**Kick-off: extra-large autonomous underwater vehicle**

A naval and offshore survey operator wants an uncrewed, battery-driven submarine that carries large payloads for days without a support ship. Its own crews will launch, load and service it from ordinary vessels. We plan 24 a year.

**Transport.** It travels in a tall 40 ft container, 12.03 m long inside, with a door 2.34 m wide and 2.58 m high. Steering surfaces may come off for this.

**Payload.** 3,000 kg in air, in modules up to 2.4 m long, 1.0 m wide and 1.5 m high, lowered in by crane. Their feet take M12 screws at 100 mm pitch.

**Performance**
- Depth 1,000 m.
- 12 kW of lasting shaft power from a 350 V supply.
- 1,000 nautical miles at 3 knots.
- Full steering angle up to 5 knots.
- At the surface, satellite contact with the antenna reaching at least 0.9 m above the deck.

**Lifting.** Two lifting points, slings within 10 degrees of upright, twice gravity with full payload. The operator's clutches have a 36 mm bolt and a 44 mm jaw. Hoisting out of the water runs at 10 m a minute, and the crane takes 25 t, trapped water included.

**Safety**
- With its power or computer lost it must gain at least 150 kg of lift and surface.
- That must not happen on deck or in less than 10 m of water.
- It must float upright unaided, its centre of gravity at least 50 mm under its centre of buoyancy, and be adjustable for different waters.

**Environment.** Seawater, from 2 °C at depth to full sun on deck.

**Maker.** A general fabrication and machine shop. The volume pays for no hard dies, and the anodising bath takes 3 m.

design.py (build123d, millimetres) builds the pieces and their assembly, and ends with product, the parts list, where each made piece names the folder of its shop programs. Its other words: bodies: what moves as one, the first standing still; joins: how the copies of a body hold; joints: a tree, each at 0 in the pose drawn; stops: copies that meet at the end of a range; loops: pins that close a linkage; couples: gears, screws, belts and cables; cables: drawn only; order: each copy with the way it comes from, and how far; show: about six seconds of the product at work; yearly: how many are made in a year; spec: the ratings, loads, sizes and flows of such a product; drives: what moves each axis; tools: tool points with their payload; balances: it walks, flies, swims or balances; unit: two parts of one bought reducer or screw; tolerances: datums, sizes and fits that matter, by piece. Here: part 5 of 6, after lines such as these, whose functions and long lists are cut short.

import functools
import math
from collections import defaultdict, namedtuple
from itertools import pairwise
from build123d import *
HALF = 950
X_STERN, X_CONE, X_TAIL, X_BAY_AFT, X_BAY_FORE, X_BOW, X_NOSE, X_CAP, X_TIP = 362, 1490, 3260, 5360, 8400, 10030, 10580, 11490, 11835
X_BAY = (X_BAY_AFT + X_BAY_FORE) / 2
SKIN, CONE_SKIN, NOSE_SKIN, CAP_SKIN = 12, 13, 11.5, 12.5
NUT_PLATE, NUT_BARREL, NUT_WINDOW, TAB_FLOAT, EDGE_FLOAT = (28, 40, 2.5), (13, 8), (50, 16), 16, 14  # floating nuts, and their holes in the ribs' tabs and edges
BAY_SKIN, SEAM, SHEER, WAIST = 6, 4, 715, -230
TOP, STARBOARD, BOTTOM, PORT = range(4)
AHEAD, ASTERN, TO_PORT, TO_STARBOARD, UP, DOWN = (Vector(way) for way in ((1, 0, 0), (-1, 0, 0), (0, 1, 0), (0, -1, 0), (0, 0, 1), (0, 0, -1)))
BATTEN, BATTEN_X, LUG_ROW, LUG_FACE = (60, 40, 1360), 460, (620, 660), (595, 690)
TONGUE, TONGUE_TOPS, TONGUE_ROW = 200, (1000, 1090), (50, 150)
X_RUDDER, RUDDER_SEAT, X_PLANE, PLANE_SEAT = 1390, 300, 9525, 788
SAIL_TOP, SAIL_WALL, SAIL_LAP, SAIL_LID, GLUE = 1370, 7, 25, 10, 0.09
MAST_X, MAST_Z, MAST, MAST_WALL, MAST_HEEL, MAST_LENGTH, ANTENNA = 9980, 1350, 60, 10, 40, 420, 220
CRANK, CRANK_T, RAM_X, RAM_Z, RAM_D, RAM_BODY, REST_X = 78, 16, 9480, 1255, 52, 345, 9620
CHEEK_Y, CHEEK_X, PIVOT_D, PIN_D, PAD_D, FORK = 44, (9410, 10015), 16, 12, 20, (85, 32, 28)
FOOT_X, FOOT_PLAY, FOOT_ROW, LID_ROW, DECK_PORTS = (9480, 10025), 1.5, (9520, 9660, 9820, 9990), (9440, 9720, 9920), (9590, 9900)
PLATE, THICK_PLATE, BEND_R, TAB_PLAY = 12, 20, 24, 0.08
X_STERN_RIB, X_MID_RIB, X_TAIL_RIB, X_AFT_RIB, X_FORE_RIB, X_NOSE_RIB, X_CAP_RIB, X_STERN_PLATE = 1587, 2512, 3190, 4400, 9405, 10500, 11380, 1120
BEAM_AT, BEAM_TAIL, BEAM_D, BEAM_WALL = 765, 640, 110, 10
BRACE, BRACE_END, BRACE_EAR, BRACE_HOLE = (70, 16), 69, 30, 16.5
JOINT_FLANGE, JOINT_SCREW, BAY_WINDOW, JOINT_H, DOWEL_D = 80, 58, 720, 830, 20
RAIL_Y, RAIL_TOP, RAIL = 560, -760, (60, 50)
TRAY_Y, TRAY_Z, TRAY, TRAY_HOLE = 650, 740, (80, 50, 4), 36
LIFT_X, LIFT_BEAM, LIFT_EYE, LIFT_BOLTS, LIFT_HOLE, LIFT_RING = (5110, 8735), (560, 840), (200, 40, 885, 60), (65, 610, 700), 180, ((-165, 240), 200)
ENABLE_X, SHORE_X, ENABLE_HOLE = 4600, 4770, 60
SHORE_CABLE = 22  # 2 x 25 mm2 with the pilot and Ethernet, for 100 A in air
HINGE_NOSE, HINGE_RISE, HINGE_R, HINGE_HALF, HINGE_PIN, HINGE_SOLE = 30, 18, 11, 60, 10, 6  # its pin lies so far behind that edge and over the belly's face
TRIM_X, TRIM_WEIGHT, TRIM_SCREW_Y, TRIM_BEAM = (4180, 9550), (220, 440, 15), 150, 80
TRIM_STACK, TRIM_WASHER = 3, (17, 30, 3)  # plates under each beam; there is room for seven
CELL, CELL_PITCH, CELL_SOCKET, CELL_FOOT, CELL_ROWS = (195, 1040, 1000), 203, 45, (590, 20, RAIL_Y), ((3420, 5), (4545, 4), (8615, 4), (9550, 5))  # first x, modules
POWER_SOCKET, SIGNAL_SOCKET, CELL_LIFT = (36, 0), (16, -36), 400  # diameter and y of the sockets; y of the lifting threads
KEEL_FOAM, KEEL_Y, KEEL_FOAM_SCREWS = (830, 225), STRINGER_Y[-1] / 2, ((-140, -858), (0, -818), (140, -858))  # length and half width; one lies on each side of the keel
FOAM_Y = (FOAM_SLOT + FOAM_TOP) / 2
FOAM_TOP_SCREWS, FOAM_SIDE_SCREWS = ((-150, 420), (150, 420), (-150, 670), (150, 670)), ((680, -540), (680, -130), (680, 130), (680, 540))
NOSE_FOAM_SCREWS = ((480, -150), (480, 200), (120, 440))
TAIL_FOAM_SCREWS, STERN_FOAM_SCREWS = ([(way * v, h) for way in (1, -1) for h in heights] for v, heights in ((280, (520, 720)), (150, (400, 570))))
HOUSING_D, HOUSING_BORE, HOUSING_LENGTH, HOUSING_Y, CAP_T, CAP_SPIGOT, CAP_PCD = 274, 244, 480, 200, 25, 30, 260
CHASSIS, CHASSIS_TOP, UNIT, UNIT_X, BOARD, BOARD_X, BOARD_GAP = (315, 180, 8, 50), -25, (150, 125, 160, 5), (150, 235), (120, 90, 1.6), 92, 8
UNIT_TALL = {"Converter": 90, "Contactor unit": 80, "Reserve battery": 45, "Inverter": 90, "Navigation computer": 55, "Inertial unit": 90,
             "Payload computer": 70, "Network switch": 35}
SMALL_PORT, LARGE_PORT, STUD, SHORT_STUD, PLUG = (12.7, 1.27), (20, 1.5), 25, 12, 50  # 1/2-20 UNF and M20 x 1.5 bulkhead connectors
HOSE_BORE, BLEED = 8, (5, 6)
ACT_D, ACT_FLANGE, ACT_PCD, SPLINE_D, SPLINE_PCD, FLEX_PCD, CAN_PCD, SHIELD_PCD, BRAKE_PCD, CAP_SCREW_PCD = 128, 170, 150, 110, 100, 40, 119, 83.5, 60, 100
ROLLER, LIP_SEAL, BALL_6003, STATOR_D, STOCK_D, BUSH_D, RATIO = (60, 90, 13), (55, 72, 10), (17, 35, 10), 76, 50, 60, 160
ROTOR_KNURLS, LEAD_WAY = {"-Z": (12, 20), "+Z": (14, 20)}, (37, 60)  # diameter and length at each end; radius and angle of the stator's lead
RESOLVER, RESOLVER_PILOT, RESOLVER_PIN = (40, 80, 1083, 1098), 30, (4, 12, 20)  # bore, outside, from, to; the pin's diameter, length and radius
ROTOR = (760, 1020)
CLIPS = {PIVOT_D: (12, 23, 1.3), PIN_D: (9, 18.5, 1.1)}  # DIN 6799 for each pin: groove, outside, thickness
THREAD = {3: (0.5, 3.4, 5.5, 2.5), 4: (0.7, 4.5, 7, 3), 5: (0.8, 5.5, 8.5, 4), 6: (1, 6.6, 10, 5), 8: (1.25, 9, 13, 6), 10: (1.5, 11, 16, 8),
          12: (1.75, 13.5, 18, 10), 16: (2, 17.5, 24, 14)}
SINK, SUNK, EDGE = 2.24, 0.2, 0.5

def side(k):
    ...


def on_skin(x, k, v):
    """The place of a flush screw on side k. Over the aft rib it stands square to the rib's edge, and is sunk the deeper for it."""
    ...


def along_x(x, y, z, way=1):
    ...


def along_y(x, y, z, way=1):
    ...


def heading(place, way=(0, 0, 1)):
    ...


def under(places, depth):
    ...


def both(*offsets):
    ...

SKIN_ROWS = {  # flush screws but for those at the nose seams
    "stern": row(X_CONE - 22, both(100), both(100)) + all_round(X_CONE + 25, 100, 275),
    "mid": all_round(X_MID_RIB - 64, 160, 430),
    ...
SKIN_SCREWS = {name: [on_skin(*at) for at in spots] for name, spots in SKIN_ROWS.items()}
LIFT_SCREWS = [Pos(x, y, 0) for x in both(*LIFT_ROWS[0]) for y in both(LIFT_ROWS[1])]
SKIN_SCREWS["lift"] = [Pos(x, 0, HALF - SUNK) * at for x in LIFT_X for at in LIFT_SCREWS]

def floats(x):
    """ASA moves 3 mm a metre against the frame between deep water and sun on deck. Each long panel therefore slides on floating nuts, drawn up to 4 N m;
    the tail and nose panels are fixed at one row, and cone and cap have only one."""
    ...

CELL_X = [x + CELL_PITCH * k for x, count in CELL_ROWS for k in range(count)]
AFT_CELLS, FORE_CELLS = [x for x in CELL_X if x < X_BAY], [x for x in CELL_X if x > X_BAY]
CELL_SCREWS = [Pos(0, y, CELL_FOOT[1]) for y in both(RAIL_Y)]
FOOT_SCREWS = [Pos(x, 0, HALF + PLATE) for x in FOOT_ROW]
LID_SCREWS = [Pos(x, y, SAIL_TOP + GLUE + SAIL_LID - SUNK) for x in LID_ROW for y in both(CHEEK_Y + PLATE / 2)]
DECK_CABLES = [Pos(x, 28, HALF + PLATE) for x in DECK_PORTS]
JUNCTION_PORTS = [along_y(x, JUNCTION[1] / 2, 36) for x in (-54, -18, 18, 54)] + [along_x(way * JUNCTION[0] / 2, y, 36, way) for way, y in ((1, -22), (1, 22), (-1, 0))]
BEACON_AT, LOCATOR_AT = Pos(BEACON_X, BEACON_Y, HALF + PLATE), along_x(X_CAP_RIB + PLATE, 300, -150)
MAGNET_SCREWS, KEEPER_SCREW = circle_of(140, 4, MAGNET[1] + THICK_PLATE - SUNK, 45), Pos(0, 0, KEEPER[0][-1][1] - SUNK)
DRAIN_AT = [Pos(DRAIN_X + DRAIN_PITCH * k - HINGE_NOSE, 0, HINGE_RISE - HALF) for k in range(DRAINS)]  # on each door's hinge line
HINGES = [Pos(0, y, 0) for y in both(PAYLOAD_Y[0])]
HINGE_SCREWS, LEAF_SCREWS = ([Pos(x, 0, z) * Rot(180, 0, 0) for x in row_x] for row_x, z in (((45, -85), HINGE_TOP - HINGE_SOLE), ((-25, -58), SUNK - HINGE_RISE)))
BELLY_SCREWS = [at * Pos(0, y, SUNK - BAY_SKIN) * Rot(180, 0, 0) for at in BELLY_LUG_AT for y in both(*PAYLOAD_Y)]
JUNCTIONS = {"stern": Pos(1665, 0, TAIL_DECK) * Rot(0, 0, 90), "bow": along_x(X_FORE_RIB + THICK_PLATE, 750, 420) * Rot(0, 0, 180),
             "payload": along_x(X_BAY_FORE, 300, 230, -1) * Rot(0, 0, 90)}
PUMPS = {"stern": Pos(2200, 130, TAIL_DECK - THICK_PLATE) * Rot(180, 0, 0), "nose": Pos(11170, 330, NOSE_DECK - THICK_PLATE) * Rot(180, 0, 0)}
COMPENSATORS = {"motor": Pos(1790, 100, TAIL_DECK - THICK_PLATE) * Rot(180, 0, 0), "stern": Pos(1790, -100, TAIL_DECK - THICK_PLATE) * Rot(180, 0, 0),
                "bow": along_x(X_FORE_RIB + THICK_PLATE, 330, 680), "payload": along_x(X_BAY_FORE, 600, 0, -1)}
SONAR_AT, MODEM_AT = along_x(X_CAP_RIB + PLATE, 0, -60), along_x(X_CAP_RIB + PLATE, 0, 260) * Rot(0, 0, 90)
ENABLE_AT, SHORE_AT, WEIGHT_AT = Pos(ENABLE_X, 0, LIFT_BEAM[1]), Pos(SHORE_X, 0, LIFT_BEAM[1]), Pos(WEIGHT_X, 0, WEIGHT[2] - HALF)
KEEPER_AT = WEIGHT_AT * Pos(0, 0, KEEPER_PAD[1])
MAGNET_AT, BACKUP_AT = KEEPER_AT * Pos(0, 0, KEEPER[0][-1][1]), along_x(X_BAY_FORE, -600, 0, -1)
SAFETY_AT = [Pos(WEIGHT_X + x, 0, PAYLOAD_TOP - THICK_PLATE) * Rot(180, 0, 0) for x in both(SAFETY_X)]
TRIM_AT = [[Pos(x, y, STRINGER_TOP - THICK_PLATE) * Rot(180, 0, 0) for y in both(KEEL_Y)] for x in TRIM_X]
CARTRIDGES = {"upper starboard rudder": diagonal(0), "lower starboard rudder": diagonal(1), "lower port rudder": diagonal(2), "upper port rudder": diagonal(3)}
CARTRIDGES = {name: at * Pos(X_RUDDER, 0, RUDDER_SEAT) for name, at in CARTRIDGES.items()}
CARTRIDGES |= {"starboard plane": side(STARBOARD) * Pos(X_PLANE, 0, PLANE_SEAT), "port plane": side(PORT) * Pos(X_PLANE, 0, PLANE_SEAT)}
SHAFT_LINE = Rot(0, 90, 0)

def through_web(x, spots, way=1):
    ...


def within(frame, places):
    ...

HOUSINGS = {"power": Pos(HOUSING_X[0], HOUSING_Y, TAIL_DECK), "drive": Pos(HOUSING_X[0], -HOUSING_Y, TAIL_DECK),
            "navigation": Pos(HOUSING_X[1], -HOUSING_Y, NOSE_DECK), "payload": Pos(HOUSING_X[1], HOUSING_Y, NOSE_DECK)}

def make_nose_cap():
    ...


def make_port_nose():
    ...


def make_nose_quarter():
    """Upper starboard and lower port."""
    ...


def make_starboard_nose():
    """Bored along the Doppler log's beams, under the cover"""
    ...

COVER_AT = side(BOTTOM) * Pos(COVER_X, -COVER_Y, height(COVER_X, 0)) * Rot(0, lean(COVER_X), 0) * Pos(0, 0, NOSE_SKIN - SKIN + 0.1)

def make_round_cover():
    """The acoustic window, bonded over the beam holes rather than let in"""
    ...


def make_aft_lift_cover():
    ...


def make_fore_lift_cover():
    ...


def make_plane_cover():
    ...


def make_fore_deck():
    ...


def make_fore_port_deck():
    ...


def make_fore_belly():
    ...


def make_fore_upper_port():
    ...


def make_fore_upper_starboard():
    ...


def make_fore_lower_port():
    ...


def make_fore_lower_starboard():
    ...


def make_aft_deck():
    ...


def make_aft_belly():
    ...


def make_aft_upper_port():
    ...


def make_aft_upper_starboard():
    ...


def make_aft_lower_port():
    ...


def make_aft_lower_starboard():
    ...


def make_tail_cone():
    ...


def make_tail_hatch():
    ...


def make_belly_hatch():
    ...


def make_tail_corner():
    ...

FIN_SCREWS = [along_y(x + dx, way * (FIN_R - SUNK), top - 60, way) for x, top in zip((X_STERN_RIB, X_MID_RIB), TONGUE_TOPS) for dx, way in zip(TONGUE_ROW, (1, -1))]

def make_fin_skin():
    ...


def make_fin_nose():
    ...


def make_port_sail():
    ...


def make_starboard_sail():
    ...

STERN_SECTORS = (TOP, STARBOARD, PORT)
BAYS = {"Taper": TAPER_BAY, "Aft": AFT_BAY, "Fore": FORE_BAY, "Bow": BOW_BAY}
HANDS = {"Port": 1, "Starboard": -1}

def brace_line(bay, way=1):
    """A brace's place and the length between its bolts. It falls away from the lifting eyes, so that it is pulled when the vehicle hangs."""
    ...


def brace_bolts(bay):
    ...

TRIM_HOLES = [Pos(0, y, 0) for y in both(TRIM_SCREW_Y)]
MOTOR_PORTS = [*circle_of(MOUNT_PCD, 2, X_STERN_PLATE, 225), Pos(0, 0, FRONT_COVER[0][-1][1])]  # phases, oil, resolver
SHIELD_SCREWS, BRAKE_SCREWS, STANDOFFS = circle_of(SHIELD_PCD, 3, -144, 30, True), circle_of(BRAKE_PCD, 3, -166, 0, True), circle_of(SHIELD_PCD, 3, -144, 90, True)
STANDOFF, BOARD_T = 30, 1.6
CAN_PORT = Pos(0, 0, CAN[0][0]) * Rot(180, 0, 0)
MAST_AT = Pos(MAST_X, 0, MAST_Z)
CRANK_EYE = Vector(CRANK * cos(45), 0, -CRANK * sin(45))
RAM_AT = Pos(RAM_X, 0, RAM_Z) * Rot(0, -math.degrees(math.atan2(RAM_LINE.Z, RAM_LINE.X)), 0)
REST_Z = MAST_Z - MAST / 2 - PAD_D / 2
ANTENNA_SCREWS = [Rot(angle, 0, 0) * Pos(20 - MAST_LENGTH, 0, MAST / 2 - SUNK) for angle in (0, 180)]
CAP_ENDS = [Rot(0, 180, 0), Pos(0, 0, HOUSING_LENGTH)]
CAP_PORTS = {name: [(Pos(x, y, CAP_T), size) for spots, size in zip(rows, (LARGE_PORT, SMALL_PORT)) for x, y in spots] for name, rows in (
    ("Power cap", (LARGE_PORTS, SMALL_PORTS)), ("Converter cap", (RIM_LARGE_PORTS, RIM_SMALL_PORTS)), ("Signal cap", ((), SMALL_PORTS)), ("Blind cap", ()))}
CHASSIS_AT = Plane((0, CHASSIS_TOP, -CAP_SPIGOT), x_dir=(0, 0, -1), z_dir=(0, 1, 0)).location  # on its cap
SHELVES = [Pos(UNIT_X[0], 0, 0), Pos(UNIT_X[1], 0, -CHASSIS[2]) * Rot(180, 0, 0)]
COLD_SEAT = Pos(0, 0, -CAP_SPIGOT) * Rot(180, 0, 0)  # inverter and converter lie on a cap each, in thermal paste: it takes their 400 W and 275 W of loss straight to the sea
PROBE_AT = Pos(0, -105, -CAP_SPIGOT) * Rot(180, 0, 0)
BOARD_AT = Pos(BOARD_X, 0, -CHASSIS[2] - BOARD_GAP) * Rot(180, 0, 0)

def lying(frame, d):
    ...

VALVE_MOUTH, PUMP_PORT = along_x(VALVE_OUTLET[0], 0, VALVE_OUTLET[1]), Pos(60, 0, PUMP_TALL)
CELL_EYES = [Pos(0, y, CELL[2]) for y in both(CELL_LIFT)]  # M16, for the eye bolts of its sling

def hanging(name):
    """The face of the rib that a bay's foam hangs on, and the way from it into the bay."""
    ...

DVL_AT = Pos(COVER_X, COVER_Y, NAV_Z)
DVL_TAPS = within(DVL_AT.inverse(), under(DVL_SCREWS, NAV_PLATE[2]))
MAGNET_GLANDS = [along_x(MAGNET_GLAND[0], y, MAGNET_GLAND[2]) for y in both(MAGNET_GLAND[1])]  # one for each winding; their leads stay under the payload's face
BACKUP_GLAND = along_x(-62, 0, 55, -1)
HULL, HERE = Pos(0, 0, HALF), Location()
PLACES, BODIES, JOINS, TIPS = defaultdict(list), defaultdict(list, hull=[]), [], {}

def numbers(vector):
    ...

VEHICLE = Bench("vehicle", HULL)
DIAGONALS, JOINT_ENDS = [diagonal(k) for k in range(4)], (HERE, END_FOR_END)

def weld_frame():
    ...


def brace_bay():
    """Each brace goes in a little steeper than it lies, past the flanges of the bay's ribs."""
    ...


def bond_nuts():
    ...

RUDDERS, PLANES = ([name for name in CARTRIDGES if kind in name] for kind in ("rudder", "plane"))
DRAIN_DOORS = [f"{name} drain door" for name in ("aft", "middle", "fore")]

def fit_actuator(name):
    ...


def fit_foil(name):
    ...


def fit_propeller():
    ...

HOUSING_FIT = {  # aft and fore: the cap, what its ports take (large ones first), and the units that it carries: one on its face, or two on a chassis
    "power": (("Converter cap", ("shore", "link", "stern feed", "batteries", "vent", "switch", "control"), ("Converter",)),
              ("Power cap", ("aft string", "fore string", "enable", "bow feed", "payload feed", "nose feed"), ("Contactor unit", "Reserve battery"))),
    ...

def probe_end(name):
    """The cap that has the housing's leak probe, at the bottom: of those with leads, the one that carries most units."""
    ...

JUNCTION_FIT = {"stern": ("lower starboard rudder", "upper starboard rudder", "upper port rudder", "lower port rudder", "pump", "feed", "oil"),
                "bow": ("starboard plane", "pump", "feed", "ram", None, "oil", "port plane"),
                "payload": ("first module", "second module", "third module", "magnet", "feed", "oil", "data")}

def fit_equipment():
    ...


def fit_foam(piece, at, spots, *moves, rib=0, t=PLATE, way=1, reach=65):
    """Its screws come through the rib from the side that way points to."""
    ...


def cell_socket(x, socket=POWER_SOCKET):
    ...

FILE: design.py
def fit_batteries_and_foam():
    for k in STERN_SECTORS:
        fit_foam("Stern foam", side(k), STERN_FOAM_SCREWS, ASTERN * 85, heading(side(k)) * 700, rib=X_MID_RIB - PLATE)
    for k in range(4):
        fit_foam("Tail foam", side(k), TAIL_FOAM_SCREWS, heading(side(k)) * 700, rib=X_TAIL_RIB, reach=240)
    for x, t in ((X_FORE_RIB, THICK_PLATE), (X_NOSE_RIB, PLATE)):
        for y in both(KEEL_Y):
            fit_foam("Keel foam", Pos(x, y, 0), KEEL_FOAM_SCREWS, ASTERN * 8, DOWN * 300, t=t)
    for name in ("Taper", "Bow", "Aft", "Fore"):
        bay, (rib, inward) = BAYS[name], hanging(name)
        for x in (x for x in CELL_X if bay[0] < x < bay[1]):
            past_seat = [AHEAD * 300] if abs(x - X_PLANE) < CELL_PITCH / 2 else []
            module = VEHICLE.put("Battery", UP * 200, *past_seat, TO_PORT * 1700, at=Pos(x, 0, RAIL_TOP))
            VEHICLE.each("Cap screw M16x50", within(Pos(x, 0, RAIL_TOP), CELL_SCREWS), 70)
            for piece, socket, ends in (("Dummy plug", POWER_SOCKET, (AFT_CELLS[-1], FORE_CELLS[-1])), ("Bus terminator", SIGNAL_SOCKET, FORE_CELLS[-1:])):
                if x in ends:
                    VEHICLE.each(piece, [cell_socket(x + CELL_SOCKET, socket)], 40, press=module)
        under_flange = [AHEAD * inward * (6 if name == "Taper" else JOINT_FLANGE - PLATE + 10)] if name != "Bow" else []  # or past the floating nuts
        screws = {"rib": rib, "t": THICK_PLATE if name == "Taper" else PLATE, "way": -inward, "reach": 240}
        for hand, way in HANDS.items():
            fit_foam(f"{hand} {name.lower()} foam", HERE, [(way * y, z) for y, z in FOAM_SIDE_SCREWS], *under_flange, TO_PORT * way * 550, **screws)
            at = brace_line(bay, way)[0]
            bolts = within(at, brace_bolts(bay))
            VEHICLE.each(f"{name} brace", [at], 200)
            VEHICLE.each("Cap screw M16x150", bolts, 250)
            for nut in (bolt * Rot(180, 0, 0) for bolt in under(bolts, BRACE[1] + BEAM_D)):
                off_the_rib = [AHEAD * math.copysign(60, sum(bay) / 2 - nut.position.X)] if name != "Taper" else []
                VEHICLE.put("Lock nut", heading(nut) * 30, *off_the_rib, at=nut)
            fit_foam(f"{name} top foam", Pos(0, way * FOAM_Y, 0), FOAM_TOP_SCREWS, *under_flange, UP * 800, **screws)
    for hand, way in HANDS.items():
        fit_foam(f"{hand} nose foam", HERE, [(way * y, z) for y, z in NOSE_FOAM_SCREWS], TO_PORT * 1000 * way, rib=X_CAP_RIB)


def fit_trim_weights():
    """Set after weighing the vehicle in a tank, and for the water that it will work in: 180 kg of wet weight can come out, or 240 go in on longer screws."""
    beams = [at for places in TRIM_AT for at in places]
    for k in range(TRIM_STACK):
        VEHICLE.each("Trim weight", under(beams, -k * TRIM_WEIGHT[2]), 200)
    seats = under([at * hole for at in beams for hole in TRIM_HOLES], -TRIM_STACK * TRIM_WEIGHT[2])
    VEHICLE.each("Trim washer", seats, 150)
    VEHICLE.each("Cap screw M16x70, nylon patch", under(seats, -TRIM_WASHER[2]), 150)


def close_skins():
    for k in range(4):
        VEHICLE.put("Belly hatch" if k == BOTTOM else "Tail hatch", heading(side(k)) * 200, at=side(k))
    VEHICLE.each("Tail corner", DIAGONALS, 700)
    for section, x in zip(("Aft", "Fore"), LIFT_X):
        deck = VEHICLE.group(f"{section.lower()} deck")
        deck.put("Lift ring", DOWN * 50, at=Pos(x, 0, HALF - SKIN) * Rot(0, 0, 180 * (x < X_BAY)), glue=deck.put(f"{section} deck"))
        deck.put(f"{section} lift cover", UP * 50)
        deck.each("Flush screw M8x25", within(Pos(x, 0, HALF - SUNK), LIFT_SCREWS), 40)
        VEHICLE.take(deck, UP * 300)
        VEHICLE.put(f"{section} belly", DOWN * 300)
        for piece, way in (("upper port", TO_PORT), ("lower port", TO_PORT), ("upper starboard", TO_STARBOARD), ("lower starboard", TO_STARBOARD)):
            VEHICLE.put(f"{section} {piece}", way * 400)
    VEHICLE.put("Fore port deck", UP * 300)
    VEHICLE.put("Plane cover", TO_PORT * 400)
    VEHICLE.put("Port nose", TO_PORT * 1000)
    for at in (HERE, side(BOTTOM)):
        VEHICLE.put("Nose quarter", heading(at, TO_STARBOARD) * 1000, at=at)
    VEHICLE.put("Round cover", heading(COVER_AT) * 50, at=COVER_AT, glue=VEHICLE.put("Starboard nose", TO_STARBOARD * 1000))
    VEHICLE.put("Nose cap", AHEAD * 300)
    VEHICLE.put("Tail cone", ASTERN * 1300)
    VEHICLE.put("Bay deck", UP * 1000, at=side(BOTTOM))
    VEHICLE.put("Bay belly", DOWN * 1000)
    VEHICLE.each("Flush screw M8x20", BELLY_SCREWS, 45)
    for at, name in zip(DRAIN_AT, DRAIN_DOORS):
        VEHICLE.put("Drain door", DOWN * 100, at=at, body=name)
        VEHICLE.each("Flush screw M6x16, nylon patch", [at * hinge * screw for hinge in HINGES for screw in LEAF_SCREWS], 40, name)
    for at, label in zip(JOINT_ENDS, ("port", "starboard")):
        door = VEHICLE.group(f"{label} door", at)
        door.several("Door batten", [Pos(X_BAY + x, HALF - BAY_SKIN, 0) for x in both(BATTEN_X)])
        door.step([door.lay(f"{strip} door") for strip in ("Upper", "Middle", "Lower")], TO_PORT * 200)
        door.each("Flush screw M8x25", [screw for screw in SKIN_SCREWS["battens"] if screw.position.Y > 0], 40)
        VEHICLE.take(door, heading(at, TO_PORT) * 200)
    VEHICLE.each("Flush screw M8x70", SKIN_SCREWS["lugs"], 80)
    screws = defaultdict(list)
    for x, k, v in (spot for name, spots in SKIN_ROWS.items() if name not in ("lugs", "battens") for spot in spots):
        screws[35 if floats(x) else 20 if X_BAY_AFT < x < X_BAY_FORE else 25].append(on_skin(x, k, v))
    for length, places in screws.items():
        VEHICLE.each(f"Flush screw M8x{length}", places, 45)
    for at in DIAGONALS:
        core, = VEHICLE.each("Fin core", [at], 800)
        VEHICLE.steps.append({"put": [VEHICLE.lay("Fin bedding", at * Pos(x, 0, top), glue=core) for x, top in zip((X_STERN_RIB, X_MID_RIB), TONGUE_TOPS)], "in_place": "poured"})
        VEHICLE.each("Fin skin", [at], 800, glue=core)
        VEHICLE.each("Fin nose", [at], 300, glue=core)
        VEHICLE.each("Flush screw M8x50", within(at, FIN_SCREWS), 70)


def fit_mast():
    stand = VEHICLE.group("mast stand")
    foot = stand.put("Mast foot")
    stand.several("Mast cheek", [Pos(0, y, 0) for y in both(CHEEK_Y + PLATE / 2)], UP * 50, weld=foot)
    VEHICLE.take(stand, UP * 100)
    VEHICLE.each("Cap screw M10x45", FOOT_SCREWS, 450)
    VEHICLE.each("Grommet", DECK_CABLES, 50, press=foot)
    VEHICLE.step([VEHICLE.lay("Ram body", RAM_AT, "ram"), VEHICLE.lay("Ram rod", RAM_AT, "ram rod")], UP * 200)
    VEHICLE.pin("Ram pin", along_y(RAM_X, 0, RAM_Z), 140)
    VEHICLE.put("Rest pad", UP * 100, at=along_y(REST_X, 0, REST_Z))
    VEHICLE.pin("Ram pin", along_y(REST_X, 0, REST_Z), 140)
    mast = VEHICLE.group("antenna mast", MAST_AT, "mast")
    tube = mast.put("Mast")
    mast.put("Mast crank", DOWN * 40, weld=tube)
    mast.each("Mast bush", [along_y(0, 0, 0, way) for way in (1, -1)], 30, press=tube)
    mast.put("Antenna", ASTERN * 60)
    mast.each("Flush screw M5x20", ANTENNA_SCREWS, 30)
    VEHICLE.take(mast, UP * 150)
    VEHICLE.pin("Pivot pin", along_y(MAST_X, 0, MAST_Z), 140)
    VEHICLE.pin("Crank pin", along_y(*(MAST_AT.position + CRANK_EYE)), 100, "ram rod")
    VEHICLE.each("Recovery beacon", [BEACON_AT], 100)
    sail = VEHICLE.group("sail")
    port = sail.put("Port sail", at=Pos(0, GLUE, 0))
    sail.put("Sail top", UP * 60, glue=[port, sail.put("Starboard sail", TO_STARBOARD * 300, at=Pos(0, -GLUE, 0), glue=port)])
    VEHICLE.take(sail, UP * 12, (-110, 0, 120), UP * 400)
    VEHICLE.each("Flush screw M6x25", LID_SCREWS, 40)


def hang_weight():
    weight = VEHICLE.group("drop weight")
    weight.put("Drop weight", at=WEIGHT_AT)
    weight.put("Keeper pad", 30, at=WEIGHT_AT)
    weight.put("Keeper", 30, at=KEEPER_AT, magnet="Release magnet-1")
    weight.each("Flush screw M16x50, nylon patch", [KEEPER_AT * KEEPER_SCREW], 70)
    VEHICLE.take(weight, DOWN * 200)
    VEHICLE.each("Safety pin", SAFETY_AT, 150)


def put_together():
    weld_frame()
    brace_bay()
    bond_nuts()
    fit_equipment()
    fit_batteries_and_foam()
    fit_trim_weights()
    for name in PLANES:
        fit_actuator(name)
    close_skins()
    for name in CARTRIDGES:
        fit_foil(name)
    fit_propeller()
    fit_mast()
    hang_weight()


put_together()


# ======== Cables and hoses. Their ties and edge strips, and the service loops inside the housings, are left out

def tip(name):
    return HULL.inverse() * TIPS[name]


def cable(d, start, points, end, finish="black rubber", bodies=("hull", "hull")):
    """From one plug through the points to another; a plug's +z is the way its cable leaves."""
    spots = [start.position, *map(Vector, points), end.position]
    ways = [heading(start), *(((b - a).normalized() + (c - b).normalized()).normalized() for a, b, c in zip(spots, spots[1:], spots[2:])), -heading(end)]
    owners = [bodies[0]] + ["hull"] * len(points) + [bodies[1]]
    return {"d": d, "finish": finish, "through": [[body, numbers(spot + HULL.position), numbers(way)] for body, spot, way in zip(owners, spots, ways)]}


def lane(y, z, *stations):
    """Along the slot between the foam blocks."""
    return [(x, y, z) for x in stations]


def over_the_bay(y, z, tray_y):
    """Out of the slot, along a tray at the top of the bay, and back into the slot."""
    way, ahead = math.copysign(1, tray_y), TRAY_Y - abs(tray_y)
    aft = [(X_BAY_AFT - 150, y, z), (X_BAY_AFT + 20, y, z), (X_BAY_AFT + 110 + ahead, y + way * 110, z + 90 - 30 * (way < 0)), (X_BAY_AFT + 150 + ahead, way * (480 - ahead), 800), (X_BAY_AFT + 330, tray_y - way * 25, 835),
           (X_BAY_AFT + 560, tray_y, 785), (X_BAY_AFT + 760, tray_y, 762), (X_BAY_AFT + 960, tray_y, 762)]
    return aft + [(2 * X_BAY - x, y, z) for x, y, z in aft[::-1]]


def out_of_the_tail(name, y, z):
    """From the power housing up in front of the tail rib and into the slot."""
    start, x = tip(name).position, X_TAIL_RIB + 66 + (440 - z) / 3 + y / 3
    return [(x, start.Y - 10, start.Z + 85), (x, (start.Y + y) / 2, 260), (x + 20, y, z - 45), *lane(y, z, X_TAIL_RIB + 190, X_TAIL_RIB + 400)]


def under_the_payload(way):
    """Down the bay's end wall, and aft between the inner rails to the release magnet, 40 below their face."""
    _, y, z = (MAGNET_AT * MAGNET_GLANDS[1]).position
    return [(8355, way * 100, -700), (8345, way * 58, -790), *lane(way * y, z, 8280, 8100, 7900)]


ORANGE, HOSE = "orange rubber", "amber plastic"
PUMP_PLUG, OIL_PORT, SOCKET_TAIL = Rot(0, 0, 180) * PUMP_PORT, Pos(0, 0, 165), Pos(0, 0, -15) * Rot(180, 0, 0)
DECK_WAYS = [[(x, at.position.Y, z) for z in (760, 880, 925, 970, 1010)] for x, at in zip(DECK_PORTS, DECK_CABLES)]


def jumpers(d, socket, finish):
    return [cable(d, cell_socket(a + CELL_SOCKET, socket), [((a + b) / 2, socket[1], RAIL_TOP + CELL[2] + 20 + (b - a) / 2 - CELL_SOCKET)], cell_socket(b - CELL_SOCKET, socket), finish)
            for string in (AFT_CELLS, FORE_CELLS) for a, b in pairwise(string)]


def power_cables():
    return jumpers(14, POWER_SOCKET, ORANGE) + [
        cable(SHORE_CABLE, tip("power shore"), [(2430, 255, 0), (2395, 240, 80), (2435, 245, 170), (2570, 260, 215), (3050, 130, 330), (3260, 25, 420), *lane(25, 490, 3480, 4300), (4640, 10, 490), (SHORE_X - 30, 0, 530), (SHORE_X, 0, 640)],
              SHORE_AT * SOCKET_TAIL, ORANGE),
        cable(14, tip("power aft string"), [(3238, 120, 65), (3218, 40, 200), (3245, 5, 280), (3320, 0, 318)], cell_socket(AFT_CELLS[0] - CELL_SOCKET), ORANGE),
        cable(14, tip("power fore string"), [*out_of_the_tail("power fore string", -25, 390), *over_the_bay(-25, 390, 630)[:-1]], cell_socket(FORE_CELLS[0] - CELL_SOCKET), ORANGE),
        cable(14, tip("power link"), [(2465, 40, -25), (2465, -90, -8)], tip("drive link"), ORANGE),
        cable(16, tip("drive phases"), [(2350, -255, -50), (1900, -255, -50), (1700, -170, -20), (1560, -130, 0), (1390, -140, 0), (1270, -90, 50)], tip("motor phases"), ORANGE),
        cable(10, tip("power stern feed"), [(2350, 262, -25), (1900, 255, -50), (1700, 240, -70), (1645, 205, -128)], tip("stern box feed")),
        cable(10, tip("power bow feed"), [*out_of_the_tail("power bow feed", 25, 390), *over_the_bay(25, 390, 650), *lane(25, 390, 9200, 9400), (9465, 100, 420), (9461, 400, 438)],
              tip("bow box feed")),
        cable(10, tip("power payload feed"), [*out_of_the_tail("power payload feed", -25, 440), *over_the_bay(-25, 440, 670)[:-4], (8290, 590, 790), (8330, 540, 400), (8360, 510, 270)],
              tip("payload box feed")),
        cable(10, tip("power nose feed"), [*out_of_the_tail("power nose feed", 25, 440), *over_the_bay(25, 440, -650), *lane(25, 440, 10300, 10510), (10580, -60, 330), (10620, -165, 210)],
              tip("navigation feed"))]


def signal_cables():
    rudders = [cable(10, tip(f"stern box {name}"), [(1490, (tip(name).position.Y + tip(f"stern box {name}").position.Y) / 2, (tip(name).position.Z - 144) / 2)], tip(name), HOSE)
               for name in RUDDERS]
    return rudders + jumpers(6, SIGNAL_SOCKET, "black rubber") + [
        cable(6, tip("power batteries"), [(2490, 236, 120), (2560, 225, 175), (3050, 20, 270), (3300, -36, 320)], cell_socket(AFT_CELLS[0] - CELL_SOCKET, SIGNAL_SOCKET)),
        cable(6, cell_socket(AFT_CELLS[-1] + CELL_SOCKET, SIGNAL_SOCKET), [(X_BAY_AFT - 100, -36, 335), *over_the_bay(-36, 340, -630)[1:-1]], cell_socket(FORE_CELLS[0] - CELL_SOCKET, SIGNAL_SOCKET)),
        cable(8, tip("power control"), [(2480, 55, 30), (2480, -70, 45)], tip("drive control")),
        cable(8, tip("drive resolver"), [(2350, -270, -10), (1900, -265, -20), (1700, -160, 20), (1560, -105, 15), (1390, -100, 0), (1290, -60, 0)], tip("motor resolver")),
        cable(8, tip("power enable"), [*out_of_the_tail("power enable", -4, 490), *lane(0, 490, 4300, 4500), (4600, 0, 590)], ENABLE_AT * SOCKET_TAIL),
        cable(10, tip("bow box port plane"), [(9475, 700, 190), (9560, 570, 150), (9615, 563, 60)], tip("port plane"), HOSE),
        cable(10, tip("bow box starboard plane"), [(9461, 300, 362), (9461, -400, 362), (9540, -560, 200), (9615, -563, 60)], tip("starboard plane"), HOSE),
        cable(8, tip("bow box pump"), [(9490, 220, 410), (9550, 30, 480), *lane(25, 490, 9680, 10300, 10510), (10580, 100, 380), (10590, 310, 60), (10610, 320, -130), (10800, 330, -250),
                                       (11050, 330, -245)], PUMPS["nose"] * PUMP_PLUG),
        cable(8, tip("stern box pump"), [(1690, 205, -190), (1740, 200, -255), (1880, 195, -275), (2090, 135, -370)], PUMPS["stern"] * PUMP_PLUG),
        cable(8, tip("bow box ram"), [(9465, 180, 490), (9530, 50, 610), *DECK_WAYS[0], (9565, 10, 1120)], RAM_AT * Pos(70, 0, -RAM_D / 2 - 14) * Rot(180, 0, 0), bodies=("hull", "ram")),
        cable(8, tip("navigation link"), [(10625, -70, 177), (10625, 70, 177)], tip("payload link")),
        cable(8, tip("payload data"), [(10615, 160, 220), (10575, 40, 400), *lane(-25, 490, 10480, 10300, 8600, 8400), (8345, -35, 420), (8355, 80, 250)], tip("payload box data")),
        cable(8, tip("payload box magnet"), [(8364, 354, -200), *under_the_payload(1)], MAGNET_AT * MAGNET_GLANDS[1]),
        cable(8, BACKUP_AT * BACKUP_GLAND, [(8345, -560, -250), *under_the_payload(-1)], MAGNET_AT * MAGNET_GLANDS[0]),
        cable(8, tip("navigation log"), [(10610, -285, 100), (10600, -300, -100), (10720, -350, -310), (10840, -375, -375)], DVL_AT * Pos(0, 0, 30)),
        cable(8, tip("navigation modem"), [(11410, -270, 165), (11450, -170, 135), (11447, -50, 140)], MODEM_AT * along_y(0, -62, 55, -1)),
        cable(8, tip("payload sonar"), [(11410, 275, 160), (11475, 270, 40), (11482, 220, -50)], SONAR_AT * along_y(0, 165, 90)),
        cable(6, tip("navigation antenna"), [(10610, -200, 230), (10565, -30, 420), *lane(0, 510, 10480, 10200), (9960, 25, 600), *DECK_WAYS[1], (10000, 26, 1120), (10070, 26, 1260)],
              MAST_AT * along_x(MAST_HEEL, 14, 14), bodies=("hull", "mast")),
        cable(6, MAST_AT * along_x(MAST_HEEL, 14, 14, -1), [], MAST_AT * along_x(40 - MAST_LENGTH, 14, 14), bodies=("mast", "mast"))]


def hoses():
    return [cable(8, COMPENSATORS["motor"] * OIL_PORT, [(1750, 80, -415), (1660, 20, -340), (1570, 0, -300), (1390, 0, -220), (1260, 50, -110)], tip("motor oil"), HOSE),
            cable(8, COMPENSATORS["stern"] * OIL_PORT, [(1745, -115, -405), (1680, -170, -300), (1665, -200, -190)], tip("stern box oil"), HOSE),
            cable(8, COMPENSATORS["bow"] * OIL_PORT, [(9632, 385, 680), (9590, 500, 665), (9490, 690, 640)], tip("bow box oil"), HOSE),
            cable(8, COMPENSATORS["payload"] * OIL_PORT, [(8195, 600, 60), (8240, 585, 165), (8340, 525, 205)], tip("payload box oil"), HOSE)]


def lead(d, frame, start, end, *points):
    """A loom inside a housing, in that housing's frame."""
    return cable(d, frame * start, [(frame * Pos(point)).position for point in points], frame * end, "red plastic")


def stud_end(port, length=STUD):
    return port * Pos(0, 0, -length) * Rot(180, 0, 0)


def drive_leads():
    board, (r, angle) = STANDOFFS[0].position.Z - STANDOFF, LEAD_WAY
    down_to_board = lambda at, z: (at * Pos(0, 0, z) * Rot(180, 0, 0), at * Pos(0, 0, board))
    runs = [(1.6, *down_to_board(Rot(0, 0, angle + 2.8 * k) * Pos(r - 0.5, 0, 0), -122)) for k in (-1, 0, 1)]  # the stator's phases
    runs += [(1.4, *down_to_board(Pos(-BRAKE_PCD / 2, y, 0), BRAKE_SCREWS[0].position.Z)) for y in both(1.5)]
    runs += [(5, stud_end(CAN_PORT, SHORT_STUD), Pos(0, 0, board - BOARD_T - 2) * Rot(180, 0, 0))]
    phases = MOTOR_PORTS[0].position
    return [lead(d, at, start, end) for at in CARTRIDGES.values() for d, start, end in runs] + [
        lead(12, SHAFT_LINE, stud_end(MOTOR_PORTS[0]), Pos(phases.X, phases.Y, ROTOR[1] + 28)),
        lead(2, SHAFT_LINE, stud_end(MOTOR_PORTS[2]), Pos(34, 0, RESOLVER[3]), (8, 0, 1120), (28, 0, 1116))]


def box_leads():
    terminals = [along_y(x, -3, 31) for x in (-28, -12, 12, 28)] + [along_x(31, -21, 33), along_x(31, -6, 33), along_x(-31, -15, 33, -1)]
    return [lead(5, JUNCTIONS[name], stud_end(port), terminal) for name, labels in JUNCTION_FIT.items()
            for label, port, terminal in zip(labels, JUNCTION_PORTS, terminals) if label not in (None, "oil")]


def housing_leads(name):
    """From each connector to the nearest unit, from unit to unit, and from the leak probe to the cable that leads to the safety board."""
    vessel, room, half = lying(HOUSINGS[name], HOUSING_D), HOUSING_LENGTH - 2 * CAP_SPIGOT, UNIT[0] / 2
    looms = []
    for k, (piece, labels, units) in enumerate(HOUSING_FIT[name]):
        frame, nearest = vessel * CAP_ENDS[k], (units or HOUSING_FIT[name][1 - k][2])
        on_chassis, tall = len(nearest) > 1, UNIT_TALL[nearest[0]]
        gap = (UNIT_X[0] - half if units else room - UNIT_X[0] - half) if on_chassis else room - tall
        top = CHASSIS_TOP + tall if on_chassis else UNIT[1] / 2
        wired = [(at, size) for label, (at, size) in zip(labels, CAP_PORTS[piece]) if label not in (None, "vent")]
        for port, size in wired:
            x, y, _ = port.position
            d, landing, face = 12 if size == LARGE_PORT else 4, math.copysign(min(abs(x), UNIT[1] / 2 - 10), x), -CAP_SPIGOT - gap
            if len(units) == 1:  # past the converter, to the contactor unit's terminals
                face = -CAP_SPIGOT - room + UNIT_X[0] + half
                looms.append(lead(d, frame, stud_end(port), Pos(landing * 0.9, 5 + y * 0.45, face), (x, y, -CAP_SPIGOT), (x, y, -CAP_SPIGOT - tall)))
            else:
                looms.append(lead(d, frame, stud_end(port), along_y(landing, top, face - 30) if y > top + 25 else Pos(landing, min(y, top - 8), face), (x, y, -CAP_SPIGOT)))
        if len(units) == 1 and labels:
            looms += [lead(8, frame, COLD_SEAT * Pos(x, -20, tall), Pos(x, 20, -CAP_SPIGOT - room + UNIT_X[0] + half)) for x in both(20)]
        if len(units) > 1:
            looms.append(lead(4, frame * CHASSIS_AT, along_x(UNIT_X[0] + half, 0, 12), along_x(UNIT_X[1] + half, 0, -CHASSIS[2] - 25), (CHASSIS[0], 0, 12), (CHASSIS[0] + 9, 0, -10)))
        if k == probe_end(name) and name != "power":
            port = max((at for at, size in wired if size == SMALL_PORT), key=lambda at: abs(at.position.X))
            way, z = math.copysign(1, port.position.X), -CAP_SPIGOT - 30
            looms.append(lead(2, frame, PROBE_AT * Pos(0, 0, 10), stud_end(port), (way * 30, -102, z), (way * 85, -70, z), (way * 105, -20, z), (way * 90, 45, z), (*tuple(port.position)[:2], -CAP_SPIGOT)))
    return looms


BOARD_PLUGS = {"reserve battery": (-45, -38), "enable plug": (-35, -38), "battery interlock": (22, -38), "contactor coils": (34, -38), "inverter enable": (43, -38),
               "leak probe": (-46, 38), "drive leak": (-37, 38), "nose leak": (-28, 38), "heartbeat": (-19, 38), "depth switch": (23, 38), "release coil": (40, 38),
               "shore pilot": (-17, -38), "charging contactor": (8, -38)}


def board_leads():
    """From the safety board's plugs to the reserve battery and the leak probe, and round the chassis to the contactor unit's terminals."""
    chassis = lying(HOUSINGS["power"], HOUSING_D) * CAP_ENDS[1] * CHASSIS_AT
    plugs = {name: BOARD_AT * Pos(x, -y, BOARD[2] + 7) for name, (x, y) in BOARD_PLUGS.items()}
    looms = [lead(3, chassis, plugs.pop("reserve battery"), SHELVES[1] * Pos(-50, 10, UNIT_TALL["Reserve battery"]), (80, -22, -66), (160, -10, -76)),
             lead(3, chassis, plugs.pop("leak probe"), CHASSIS_AT.inverse() * PROBE_AT * Pos(0, 0, 10), (38, 20, -66))]
    for plug in plugs.values():
        x, way = plug.position.X, math.copysign(1, plug.position.Y)
        looms.append(lead(3, chassis, plug, along_y(x + 40, way * UNIT[1] / 2, 30, way), (x + 8, way * 66, -42), (x + 22, way * 101, -4), (x + 34, way * 92, 24)))
    return looms


def inner_leads():
    return drive_leads() + box_leads() + [loom for name in HOUSINGS for loom in housing_leads(name)] + board_leads()


# ======== The product

PIECES = {}
HULL_GREY = "#323234"


def folder(name):
    return name.lower().replace(" ", "_")


def made(material, finish, names):
    PIECES.update({name: {"folder": folder(name), "material": material, "finish": finish} for name in names.split(", ")})


def bought(names, what, grams, finish, material="stainless steel 316", threads=()):
    """Several names are the parts of one unit, with the grams of each."""
    for name, share in zip(names.split(", "), grams if isinstance(grams, tuple) else (grams,)):
        PIECES[name] = {"bought": what, "grams": share, "finish": finish, "material": material} | ({"threads": list(threads)} if threads else {})


def inserts(places, d, depth, pitch=0, male=False):
    return [{"male": male, "d": d, "pitch": pitch or THREAD[d][0], "from": numbers(at.position), "to": numbers((at * Pos(0, 0, -depth)).position)} for at in places]


def stud(size, length=STUD):
    return inserts([HERE], size[0], length, size[1], True)


made("ASA", f"{HULL_GREY} plastic", "Nose cap, Port nose, Nose quarter, Starboard nose, Round cover, Fore lift cover, Aft lift cover, Plane cover, Fore deck, Fore port deck, Fore belly, Fore upper port, Fore lower port, Fore upper starboard, "
     "Fore lower starboard, Aft deck, Aft belly, Aft upper port, Aft lower port, Aft upper starboard, Aft lower starboard, Tail hatch, Belly hatch, Tail corner, "
     "Tail cone, Fin skin, Fin nose, Port sail, Starboard sail, Sail top, Duct shim")
made("ABS", f"{HULL_GREY} plastic", "Rudder, Bow plane")
made("HDPE", f"{HULL_GREY} plastic", "Duct")
made("aluminium 5052-H32", f"{HULL_GREY} paint", "Bay deck, Bay belly, Drain door, Upper door, Middle door, Lower door")

made("aluminium 5052-H32", "grey paint", "Stern bulkhead, Mid tail rib, Tail rib, Aft rib, Joint bulkhead, Bay rib, Fore rib, Nose rib, Cap rib")
made("aluminium 6061-T6", "grey paint", "Slanted beam, Aft beam, Bay beam, Fore beam, Bow beam, Taper battery rail, Aft battery rail, Fore battery rail, Bow battery rail, "
     "Payload rail, Cable tray, Bay brace, Aft lift beam, Fore lift beam, Deck beam, Aft fin spine, Fore fin spine, Tank deck, Housing deck, Nose deck, "
     "Rudder seat, Plane seat, Seat gusset, Stern plate, Magnet plate, Door lug, Housing saddle, Tank saddle, Mast foot, Mast cheek, "
     "Taper stringer, Aft stringer, Fore stringer, Bow stringer, Trim beam, Safety plate, Belly lug")
made("aluminium 6061-T6", f"{HULL_GREY} paint", "Stem, Skeg, Duct hub, Duct strut, Propeller hub, Mast, Mast crank")
made("aluminium A356", f"{HULL_GREY} paint", "Propeller blade")
made("aluminium 6061-T6", "black anodised aluminium", "Root cap, Door batten, Lift ring, Gear housing, Actuator can, Bush carrier, Motor tube, Front cover, Aft cover, Stern tube, "
     "Housing tube, Power cap, Converter cap, Signal cap, Blind cap, Taper brace, Aft brace, Fore brace, Bow brace, Junction lid")
made("aluminium 6061-T6", "aluminium", "Motor housing, End shield, Roller spacer, Bearing cap")
made("aluminium 5052-H32", "aluminium", "Chassis")
made("aluminium 5052-H32", "black anodised aluminium", "Lift shim")
made("titanium grade 2", "titanium", "Stock, Actuator output, Tank shell, Tank head, Tank boss, Dip tube, Navigation plate, Tank lug, Nose pipe, Stern tank pipe, Stern pump pipe")
made("stainless steel 316", "stainless steel", "Propeller shaft, Aft sleeve, Fore sleeve, Shaft washer, Resolver hub, Rotor shaft, Encoder rod, Lift eye, Lift cheek, Pivot pin, Ram pin, Crank pin, Foil tang")
made("stainless steel 316", f"{HULL_GREY} paint", "Foil yoke")
made("stainless steel 316", "grey paint", "Housing strap, Tank strap")
made("acetal (POM)", "white plastic", "Mast bush, Junction box")
made("rubber NBR", "black rubber", "Junction gasket")
made("mild steel S235", f"{HULL_GREY} paint", "Drop weight")
made("mild steel S235", "nickel", "Keeper")
made("FR4", "green", "Safety board")

bought("Flexspline, Circular spline, Wave generator", f"strain wave gear set, size 32, {RATIO}:1", (200, 480, 330), "steel", "alloy steel 42CrMo4")
bought("Cross roller inner ring, Cross roller outer ring", "cross roller bearing 60 x 90 x 13", (110, 190), "steel", "bearing steel 100Cr6")
bought("Fin stator, Fin rotor", "frameless brushless motor 76 x 46, 96 V 150 W, 2.2 N m, 5 N m peak", (820, 330), "copper", "electrical steel M270-35A")
bought("Brake body, Brake hub", "spring-applied brake 2.5 N m, 24 V 8 W", (400, 50), "blackened steel", "steel C45")
bought("Encoder ring", "magnetic encoder ring 25 x 12", 10, "black plastic", "PA6")
bought("Encoder magnet", "diametral encoder magnet 6 x 2", 0.4, "nickel", "steel C45")
bought("Drive board", "pressure-tolerant servo drive board 96 V 5 A, CAN, with two magnetic encoder read heads and a 24 V brake output", 45, "green", "FR4")
bought("Lip seal", "spring-energised rotary lip seal 55 x 72 x 10, FKM", 25, "black rubber", "rubber FKM")
bought("Seal ring", "seal running ring 50 x 55 x 17, hard chromed and plunge ground", 48, "chrome")
bought("Stock bush", "flanged marine bush 50 x 60 x 25, wound composite with a PTFE liner, friction 0.08 in water", 55, "black plastic", "phenolic laminate")
bought("Motor stator, Motor rotor", "frameless torque motor 254 x 260, 350 V 12 kW, 290 N m, 500 N m peak, with thermistor", (48000, 38000), "copper", "electrical steel M270-35A")
bought("Thrust bearing inner ring, Thrust bearing outer ring", "angular contact ball bearing 7211, 55 x 100 x 21", (200, 420), "steel", "bearing steel 100Cr6")
bought("Front bearing inner ring, Front bearing outer ring", "cylindrical roller bearing NU210, 50 x 90 x 20", (140, 350), "steel", "bearing steel 100Cr6")
bought("Wet bearing inner ring, Wet bearing outer ring", "full ceramic cylindrical roller bearing NU1010, 50 x 80 x 16", (35, 85), "white plastic", "silicon nitride")
bought("Seal seat, Seal head", "mechanical face seal for a 50 mm shaft, silicon carbide", (130, 200), "stainless steel")
bought("Resolver stator, Resolver rotor", "pancake resolver 40 x 80 x 15", (190, 170), "copper", "electrical steel M270-35A")
bought("Rotor key", "parallel key DIN 6885 A 16 x 10 x 160", 197, "stainless steel")
bought("Hub key", "parallel key DIN 6885 A 14 x 9 x 100", 96, "stainless steel")
bought("Ram body, Ram rod", "subsea electric linear actuator 24 V 120 W, 4 kN, 6 kN peak, 120 mm, self-locking lead screw, with bushed eyes, CAN drive and two end switches", (3200, 900), "black anodised aluminium",
       "aluminium 6061-T6")
bought("Antenna", "pressure-proof mast head: GNSS receiver, satellite and radio modems with their antennas, and strobe; Ethernet, 24 V 25 W", 1500, f"{HULL_GREY} plastic", "PA6", inserts(under(ANTENNA_SCREWS, MAST_WALL - SUNK), 5, 12))
bought("Recovery beacon", "submersible recovery beacon: GNSS, satellite transmitter and strobe, switched on at the surface, with its own cells for 90 days", 650, "clear", "titanium grade 2",
       inserts([HERE], 10, 10, male=True))
bought("Locator", "acoustic locator transponder 25 kHz, with its own cells for 12 months", 700, "black anodised aluminium", "aluminium 6061-T6", inserts([HERE], 10, 10, male=True))
bought("Rest pad", "rubber tube 11.6 x 20, 87 long", 20, "black rubber", "rubber EPDM")
bought("Battery", "pressure-tolerant lithium-ion battery module 350 V 55 kWh, with protection, thermistors, CAN, 10 A fuse and a contactor held by an interlock loop", 360000, "#d8b020 paint",
       "aluminium 6061-T6", inserts(CELL_EYES, 16, 30))
bought("Dummy plug", "pressure-proof dummy plug for a battery's power socket", 60, "orange rubber", "rubber CR")
bought("Bus terminator", "pressure-proof end plug for a battery's signal socket: ends the CAN bus and closes the interlock loop", 15, "black rubber", "rubber CR")
bought("Converter", "isolated DC converter 350 V to 96 V 40 A and 24 V 20 A, with fused outputs", 3000, "aluminium", "aluminium 6061-T6")
bought("Contactor unit", "two main contactors and a charging contactor 400 V 150 A with precharge, fuses, terminals and insulation monitor, 24 V coils", 2400, "black plastic", "PA6")
bought("Reserve battery", "reserve battery 24 V 5 Ah with charger, protection and thermistor", 1200, "blue plastic", "ABS")
bought("Inverter", "servo inverter 350 V 80 A with resolver input and safe torque off", 2800, "aluminium", "aluminium 6061-T6")
bought("Navigation computer", "fanless vehicle computer 24 V 25 W, CAN and Ethernet", 1200, "aluminium", "aluminium 6061-T6")
bought("Payload computer", "fanless payload computer 24 V 60 W", 1600, "aluminium", "aluminium 6061-T6")
bought("Inertial unit", "fibre-optic inertial navigation unit 24 V 15 W", 2500, "blue paint", "aluminium 6061-T6")
bought("Network switch", "Ethernet switch, 8 ports, 24 V 8 W", 600, "black paint", "aluminium 6061-T6")
bought("Terminal block", "terminal block, 8 ways, 40 A", 90, "grey plastic", "PA6")
bought("Trim pump", "seawater trim pump 96 V 500 W, 120 bar, with strainer, flood valve, flow meter, CAN drive and a compression fitting for 10 mm tube", 7000, "stainless steel")
bought("Compensator", "oil compensator 1.5 l", 3000, "black plastic", "acetal (POM)")
bought("Acoustic modem", "acoustic modem and locator beacon 24 V 20 W", 2200, "black anodised aluminium", "aluminium 6061-T6")
bought("Forward sonar", "forward-looking multibeam sonar 24 V 50 W", 16000, "black anodised aluminium", "aluminium 6061-T6")
bought("Doppler log", "Doppler velocity log 300 kHz, 24 V 12 W", 9000, "titanium", "titanium grade 2", inserts(DVL_TAPS, 8, 19))
bought("Depth sensor", "depth sensor 160 bar, 24 V, 1/2-20 UNF", 90, "titanium", "titanium grade 2", stud(SMALL_PORT))
bought("Depth switch", "pressure switch 160 bar proof, closes at 1 bar, 24 V 3 A, 1/2-20 UNF", 90, "titanium", "titanium grade 2", stud(SMALL_PORT))
bought("Release magnet", "subsea permanent holding magnet 220 x 45, holds 15 kN without current, two separate windings, lets go on a pulse of 24 V 30 W in either", 12500, "nickel",
       threads=inserts(under(MAGNET_SCREWS, THICK_PLATE - SUNK), 8, 17))
bought("Backup release", "acoustic release controller for 1500 m with mission timer and depth limit, armed below 10 m, pulse of 24 V 2 A from its own cells for 12 months", 2300,
       "black anodised aluminium", "aluminium 6061-T6")
bought("Keeper pad", "rubber washer 17.5 x 60 x 3", 9, "black rubber", "rubber EPDM")
bought("Pin receiver, Safety pin", "ball-lock pin 20 x 80, released by pulling its ring, holds 13 kN, with lanyard and receiver bush M20 x 1.5", (470, 320), "stainless steel")
PIECES["Pin receiver"]["threads"], PIECES["Safety pin"]["finish"] = stud(LARGE_PORT, THICK_PLATE - 2), "red paint"
bought("Hinge base, Hinge leaf", "marine spring hinge with two closing springs, 9 N m, and a stop at 60 degrees", (540, 600), "stainless steel")
PIECES["Hinge leaf"]["threads"] = inserts(under(LEAF_SCREWS, BAY_SKIN - SUNK), 6, HINGE_RISE - BAY_SKIN)
bought("Trim weight", "plastic-coated lead trim weight 440 x 220 x 15", 16200, "grey plastic", "lead")
bought("Strap spring", "stack of twelve disc springs 20 x 10.2 x 0.9, 16.8 free, 0.9 kN at 12", 20, "stainless steel", "stainless spring steel 301")
bought("Tank valve", "excess-flow valve in an elbow, 1/2-20 UNF with its seal, compression fitting for 10 mm tube, 200 bar", 120, "titanium", "titanium grade 2", stud(SMALL_PORT))
bought("Pipe union", "bulkhead union M20 x 1.5, compression fittings for 10 mm tube, 200 bar", 90, "titanium", "titanium grade 2", stud(LARGE_PORT, THICK_PLATE))
bought("Fin bedding", "filled epoxy chocking resin, 0.14 l", 220, "grey plastic", "epoxy")
bought("Enable plug", "shorting plug switch in a flanged socket, 24 V 5 A", 500, "red plastic", "acetal (POM)")
bought("Shore socket", "flanged subsea hybrid socket with its pressure cap: 400 V 100 A, 24 V pilot and Ethernet", 700, "orange plastic", "acetal (POM)")
bought("Anode", "aluminium alloy disc anode 90 x 25", 350, "zinc", "aluminium A356")
bought("Cap anode", "aluminium alloy disc anode 50 x 15", 55, "zinc", "aluminium A356")
bought("Hub anode", "aluminium alloy ring anode 72 x 30 x 16", 140, "zinc", "aluminium A356")
bought("Floating nut", "bonded floating nut plate M8, self-locking, floats 4 each way", 26, "stainless steel", threads=inserts([Pos(0, 0, NUT_BARREL[1])], 8, NUT_BARREL[1]))
bought("Bleed screw", "bleed screw M5 x 6 with a hexagon socket and a coated sealing thread", 0.7, "stainless steel", threads=inserts([HERE], *BLEED, male=True))
bought("Small connector", "subsea bulkhead connector 1/2-20 UNF with its seal and keyed plug, 12 ways, 20 A", 70, "black rubber", threads=stud(SMALL_PORT))
bought("Hose elbow", "through-bore elbow 1/2-20 UNF for an oil-filled cable hose, with its seal and ferrule", 60, "stainless steel", threads=stud(SMALL_PORT, SHORT_STUD))
bought("Hose fitting", "through-bore hose fitting 1/2-20 UNF with its seal and ferrule, 200 bar", 50, "stainless steel", threads=stud(SMALL_PORT))
bought("Relief valve", "pressure relief valve with vacuum port 1/2-20 UNF, with its seal, opens at 0.7 bar", 50, "titanium", "titanium grade 2", stud(SMALL_PORT))
bought("Junction sleeve", "spacer sleeve 8.4 x 11 x 60", 19, "stainless steel")
bought("Leak probe", "leak probe with two contacts", 3, "black plastic", "PA6")
bought("Grommet", "cable grommet for a 24 mm hole", 13, "black rubber", "rubber EPDM")
bought("Large connector", "subsea power bulkhead connector M20 x 1.5 with its seal and keyed plug, 600 V 100 A and 6 signal ways", 220, "black rubber", threads=stud(LARGE_PORT))
bought("Small blanking plug", "blanking plug 1/2-20 UNF with its seal", 30, "stainless steel", threads=stud(SMALL_PORT))
bought("Board standoff", "hexagon spacer M4 x 30, male and female", 9, "brass", "brass C360", stud((4, 0.7), 8) + inserts([Pos(0, 0, STANDOFF)], 4, 7.6))
bought("Safety board standoff", "hexagon spacer M3 x 8, male and female", 2, "brass", "brass C360", stud((3, 0.5), 5) + inserts([Pos(0, 0, BOARD_GAP)], 3, 5.8))


def buoyancy(name, kilograms, bosses=()):
    """Moulded to the maker's drawing, at 0.42 g/cm3, round stainless anchors that run 150 deep."""
    bought(name, f"syntactic buoyancy module for 1000 m, {kilograms} kg", 1000 * kilograms, "orange plastic" if bosses else f"{HULL_GREY} plastic",
           "epoxy with glass microspheres", inserts(bosses, 12, 36))


for bay_name, top_kg, side_kg in (("Taper", 143, 169), ("Aft", 117, 163), ("Fore", 128, 180), ("Bow", 116, 160)):
    face, inward = hanging(bay_name)
    buoyancy(f"{bay_name} top foam", top_kg, through_web(face, FOAM_TOP_SCREWS, -inward))
    for hand_name, outboard in HANDS.items():
        buoyancy(f"{hand_name} {bay_name.lower()} foam", side_kg, through_web(face, [(outboard * y, z) for y, z in FOAM_SIDE_SCREWS], -inward))
for hand_name, outboard in HANDS.items():
    buoyancy(f"{hand_name} nose foam", 174, through_web(X_CAP_RIB, [(outboard * y, z) for y, z in NOSE_FOAM_SCREWS]))
buoyancy("Keel foam", 22, through_web(0, KEEL_FOAM_SCREWS))
buoyancy("Tail foam", 91, through_web(X_TAIL_RIB, TAIL_FOAM_SCREWS))
buoyancy("Stern foam", 55, through_web(X_MID_RIB - PLATE, STERN_FOAM_SCREWS))
buoyancy("Fin core", 21)

for piece_name in PLACES:
    if " screw M" in piece_name:
        standard, size = "ISO4762" if piece_name.startswith("Cap") else "ISO10642", piece_name.split()[2].rstrip(",")
        PIECES[piece_name] = {"bought": f"{standard} {size}", "material": "stainless steel 316", "finish": "stainless steel" if standard == "ISO4762" else f"{HULL_GREY} paint"}
PIECES["Cap screw M8x16, thread lock"] |= {"material": "alloy steel 42CrMo4", "finish": "blackened steel"}  # class 12.9, in oil
PIECES |= {f"Clip for {d} pin": {"bought": f"DIN6799 {groove}", "material": "stainless steel 316", "finish": "stainless steel"} for d, (groove, _, _) in CLIPS.items()}
PIECES |= {name: {"bought": standard, "material": "stainless steel 316", "finish": "stainless steel"} for name, standard in (
    ("Lock nut", "ISO7040 M16"), ("Washer", "ISO7089 M8"), ("Joint dowel", "ISO2338 20x30"), ("Plate dowel", "ISO2338 8x20"), ("Resolver pin", "ISO2338 4x12"),
    ("Housing pin", "ISO2338 12x50"), ("Tank pin", "ISO2338 12x35"), ("Trim washer", "ISO7089 M16"))}
PIECES |= {name: {"bought": standard} for name, standard in (  # the O-rings are drawn as fitted, stretched 2% onto their grooves
    ("Rotor bearing inner ring", "BEARING 6003"), ("Rotor bearing outer ring", "BEARING 6003"),
    ("Can O-ring", "ORING 103x3"), ("Stern tube O-ring", "ORING 123x3"), ("Housing O-ring", "ORING 235x3"), ("Motor O-ring", "ORING 245x3"))}


def hinge(name, at, way=(0, 0, 1), on="hull", **more):
    return {"name": name, "type": "hinge", "on": on, "moves": name, "at": numbers((HULL * at).position), "axis": numbers(heading(at, way)), **more}


def copies(name, piece):
    return [at * piece for at in PLACES[name]]


def steer(rudders, planes):
    return dict(zip(RUDDERS + PLANES, (*rudders, planes, -planes)))


if __name__ == "__main__":
    assembly = Compound(children=[
        *copies("Nose cap", make_nose_cap()),  # Nose cap
        *copies("Port nose", make_port_nose()),  # Port nose
        *copies("Nose quarter", make_nose_quarter()),  # Nose quarter
        *copies("Starboard nose", make_starboard_nose()),  # Starboard nose
        *copies("Round cover", make_round_cover()),  # Round cover
        *copies("Fore lift cover", make_fore_lift_cover()),  # Fore lift cover
        *copies("Aft lift cover", make_aft_lift_cover()),  # Aft lift cover
        *copies("Plane cover", make_plane_cover()),  # Plane cover
        *copies("Fore deck", make_fore_deck()),  # Fore deck
        *copies("Fore port deck", make_fore_port_deck()),  # Fore port deck
        *copies("Fore belly", make_fore_belly()),  # Fore belly
        *copies("Fore upper port", make_fore_upper_port()),  # Fore upper port
        *copies("Fore lower port", make_fore_lower_port()),  # Fore lower port
        *copies("Fore upper starboard", make_fore_upper_starboard()),  # Fore upper starboard
        *copies("Fore lower starboard", make_fore_lower_starboard()),  # Fore lower starboard
        *copies("Aft deck", make_aft_deck()),  # Aft deck
        *copies("Aft belly", make_aft_belly()),  # Aft belly
        *copies("Aft upper port", make_aft_upper_port()),  # Aft upper port
        *copies("Aft lower port", make_aft_lower_port()),  # Aft lower port
        *copies("Aft upper starboard", make_aft_upper_starboard()),  # Aft upper starboard
        *copies("Aft lower starboard", make_aft_lower_starboard()),  # Aft lower starboard
        *copies("Tail hatch", make_tail_hatch()),  # Tail hatch
        *copies("Belly hatch", make_belly_hatch()),  # Belly hatch
        *copies("Tail corner", make_tail_corner()),  # Tail corner
        *copies("Tail cone", make_tail_cone()),  # Tail cone
        *copies("Fin skin", make_fin_skin()),  # Fin skin
        *copies("Fin nose", make_fin_nose()),  # Fin nose
        *copies("Port sail", make_port_sail()),  # Port sail
        *copies("Starboard sail", make_starboard_sail()),  # Starboard sail
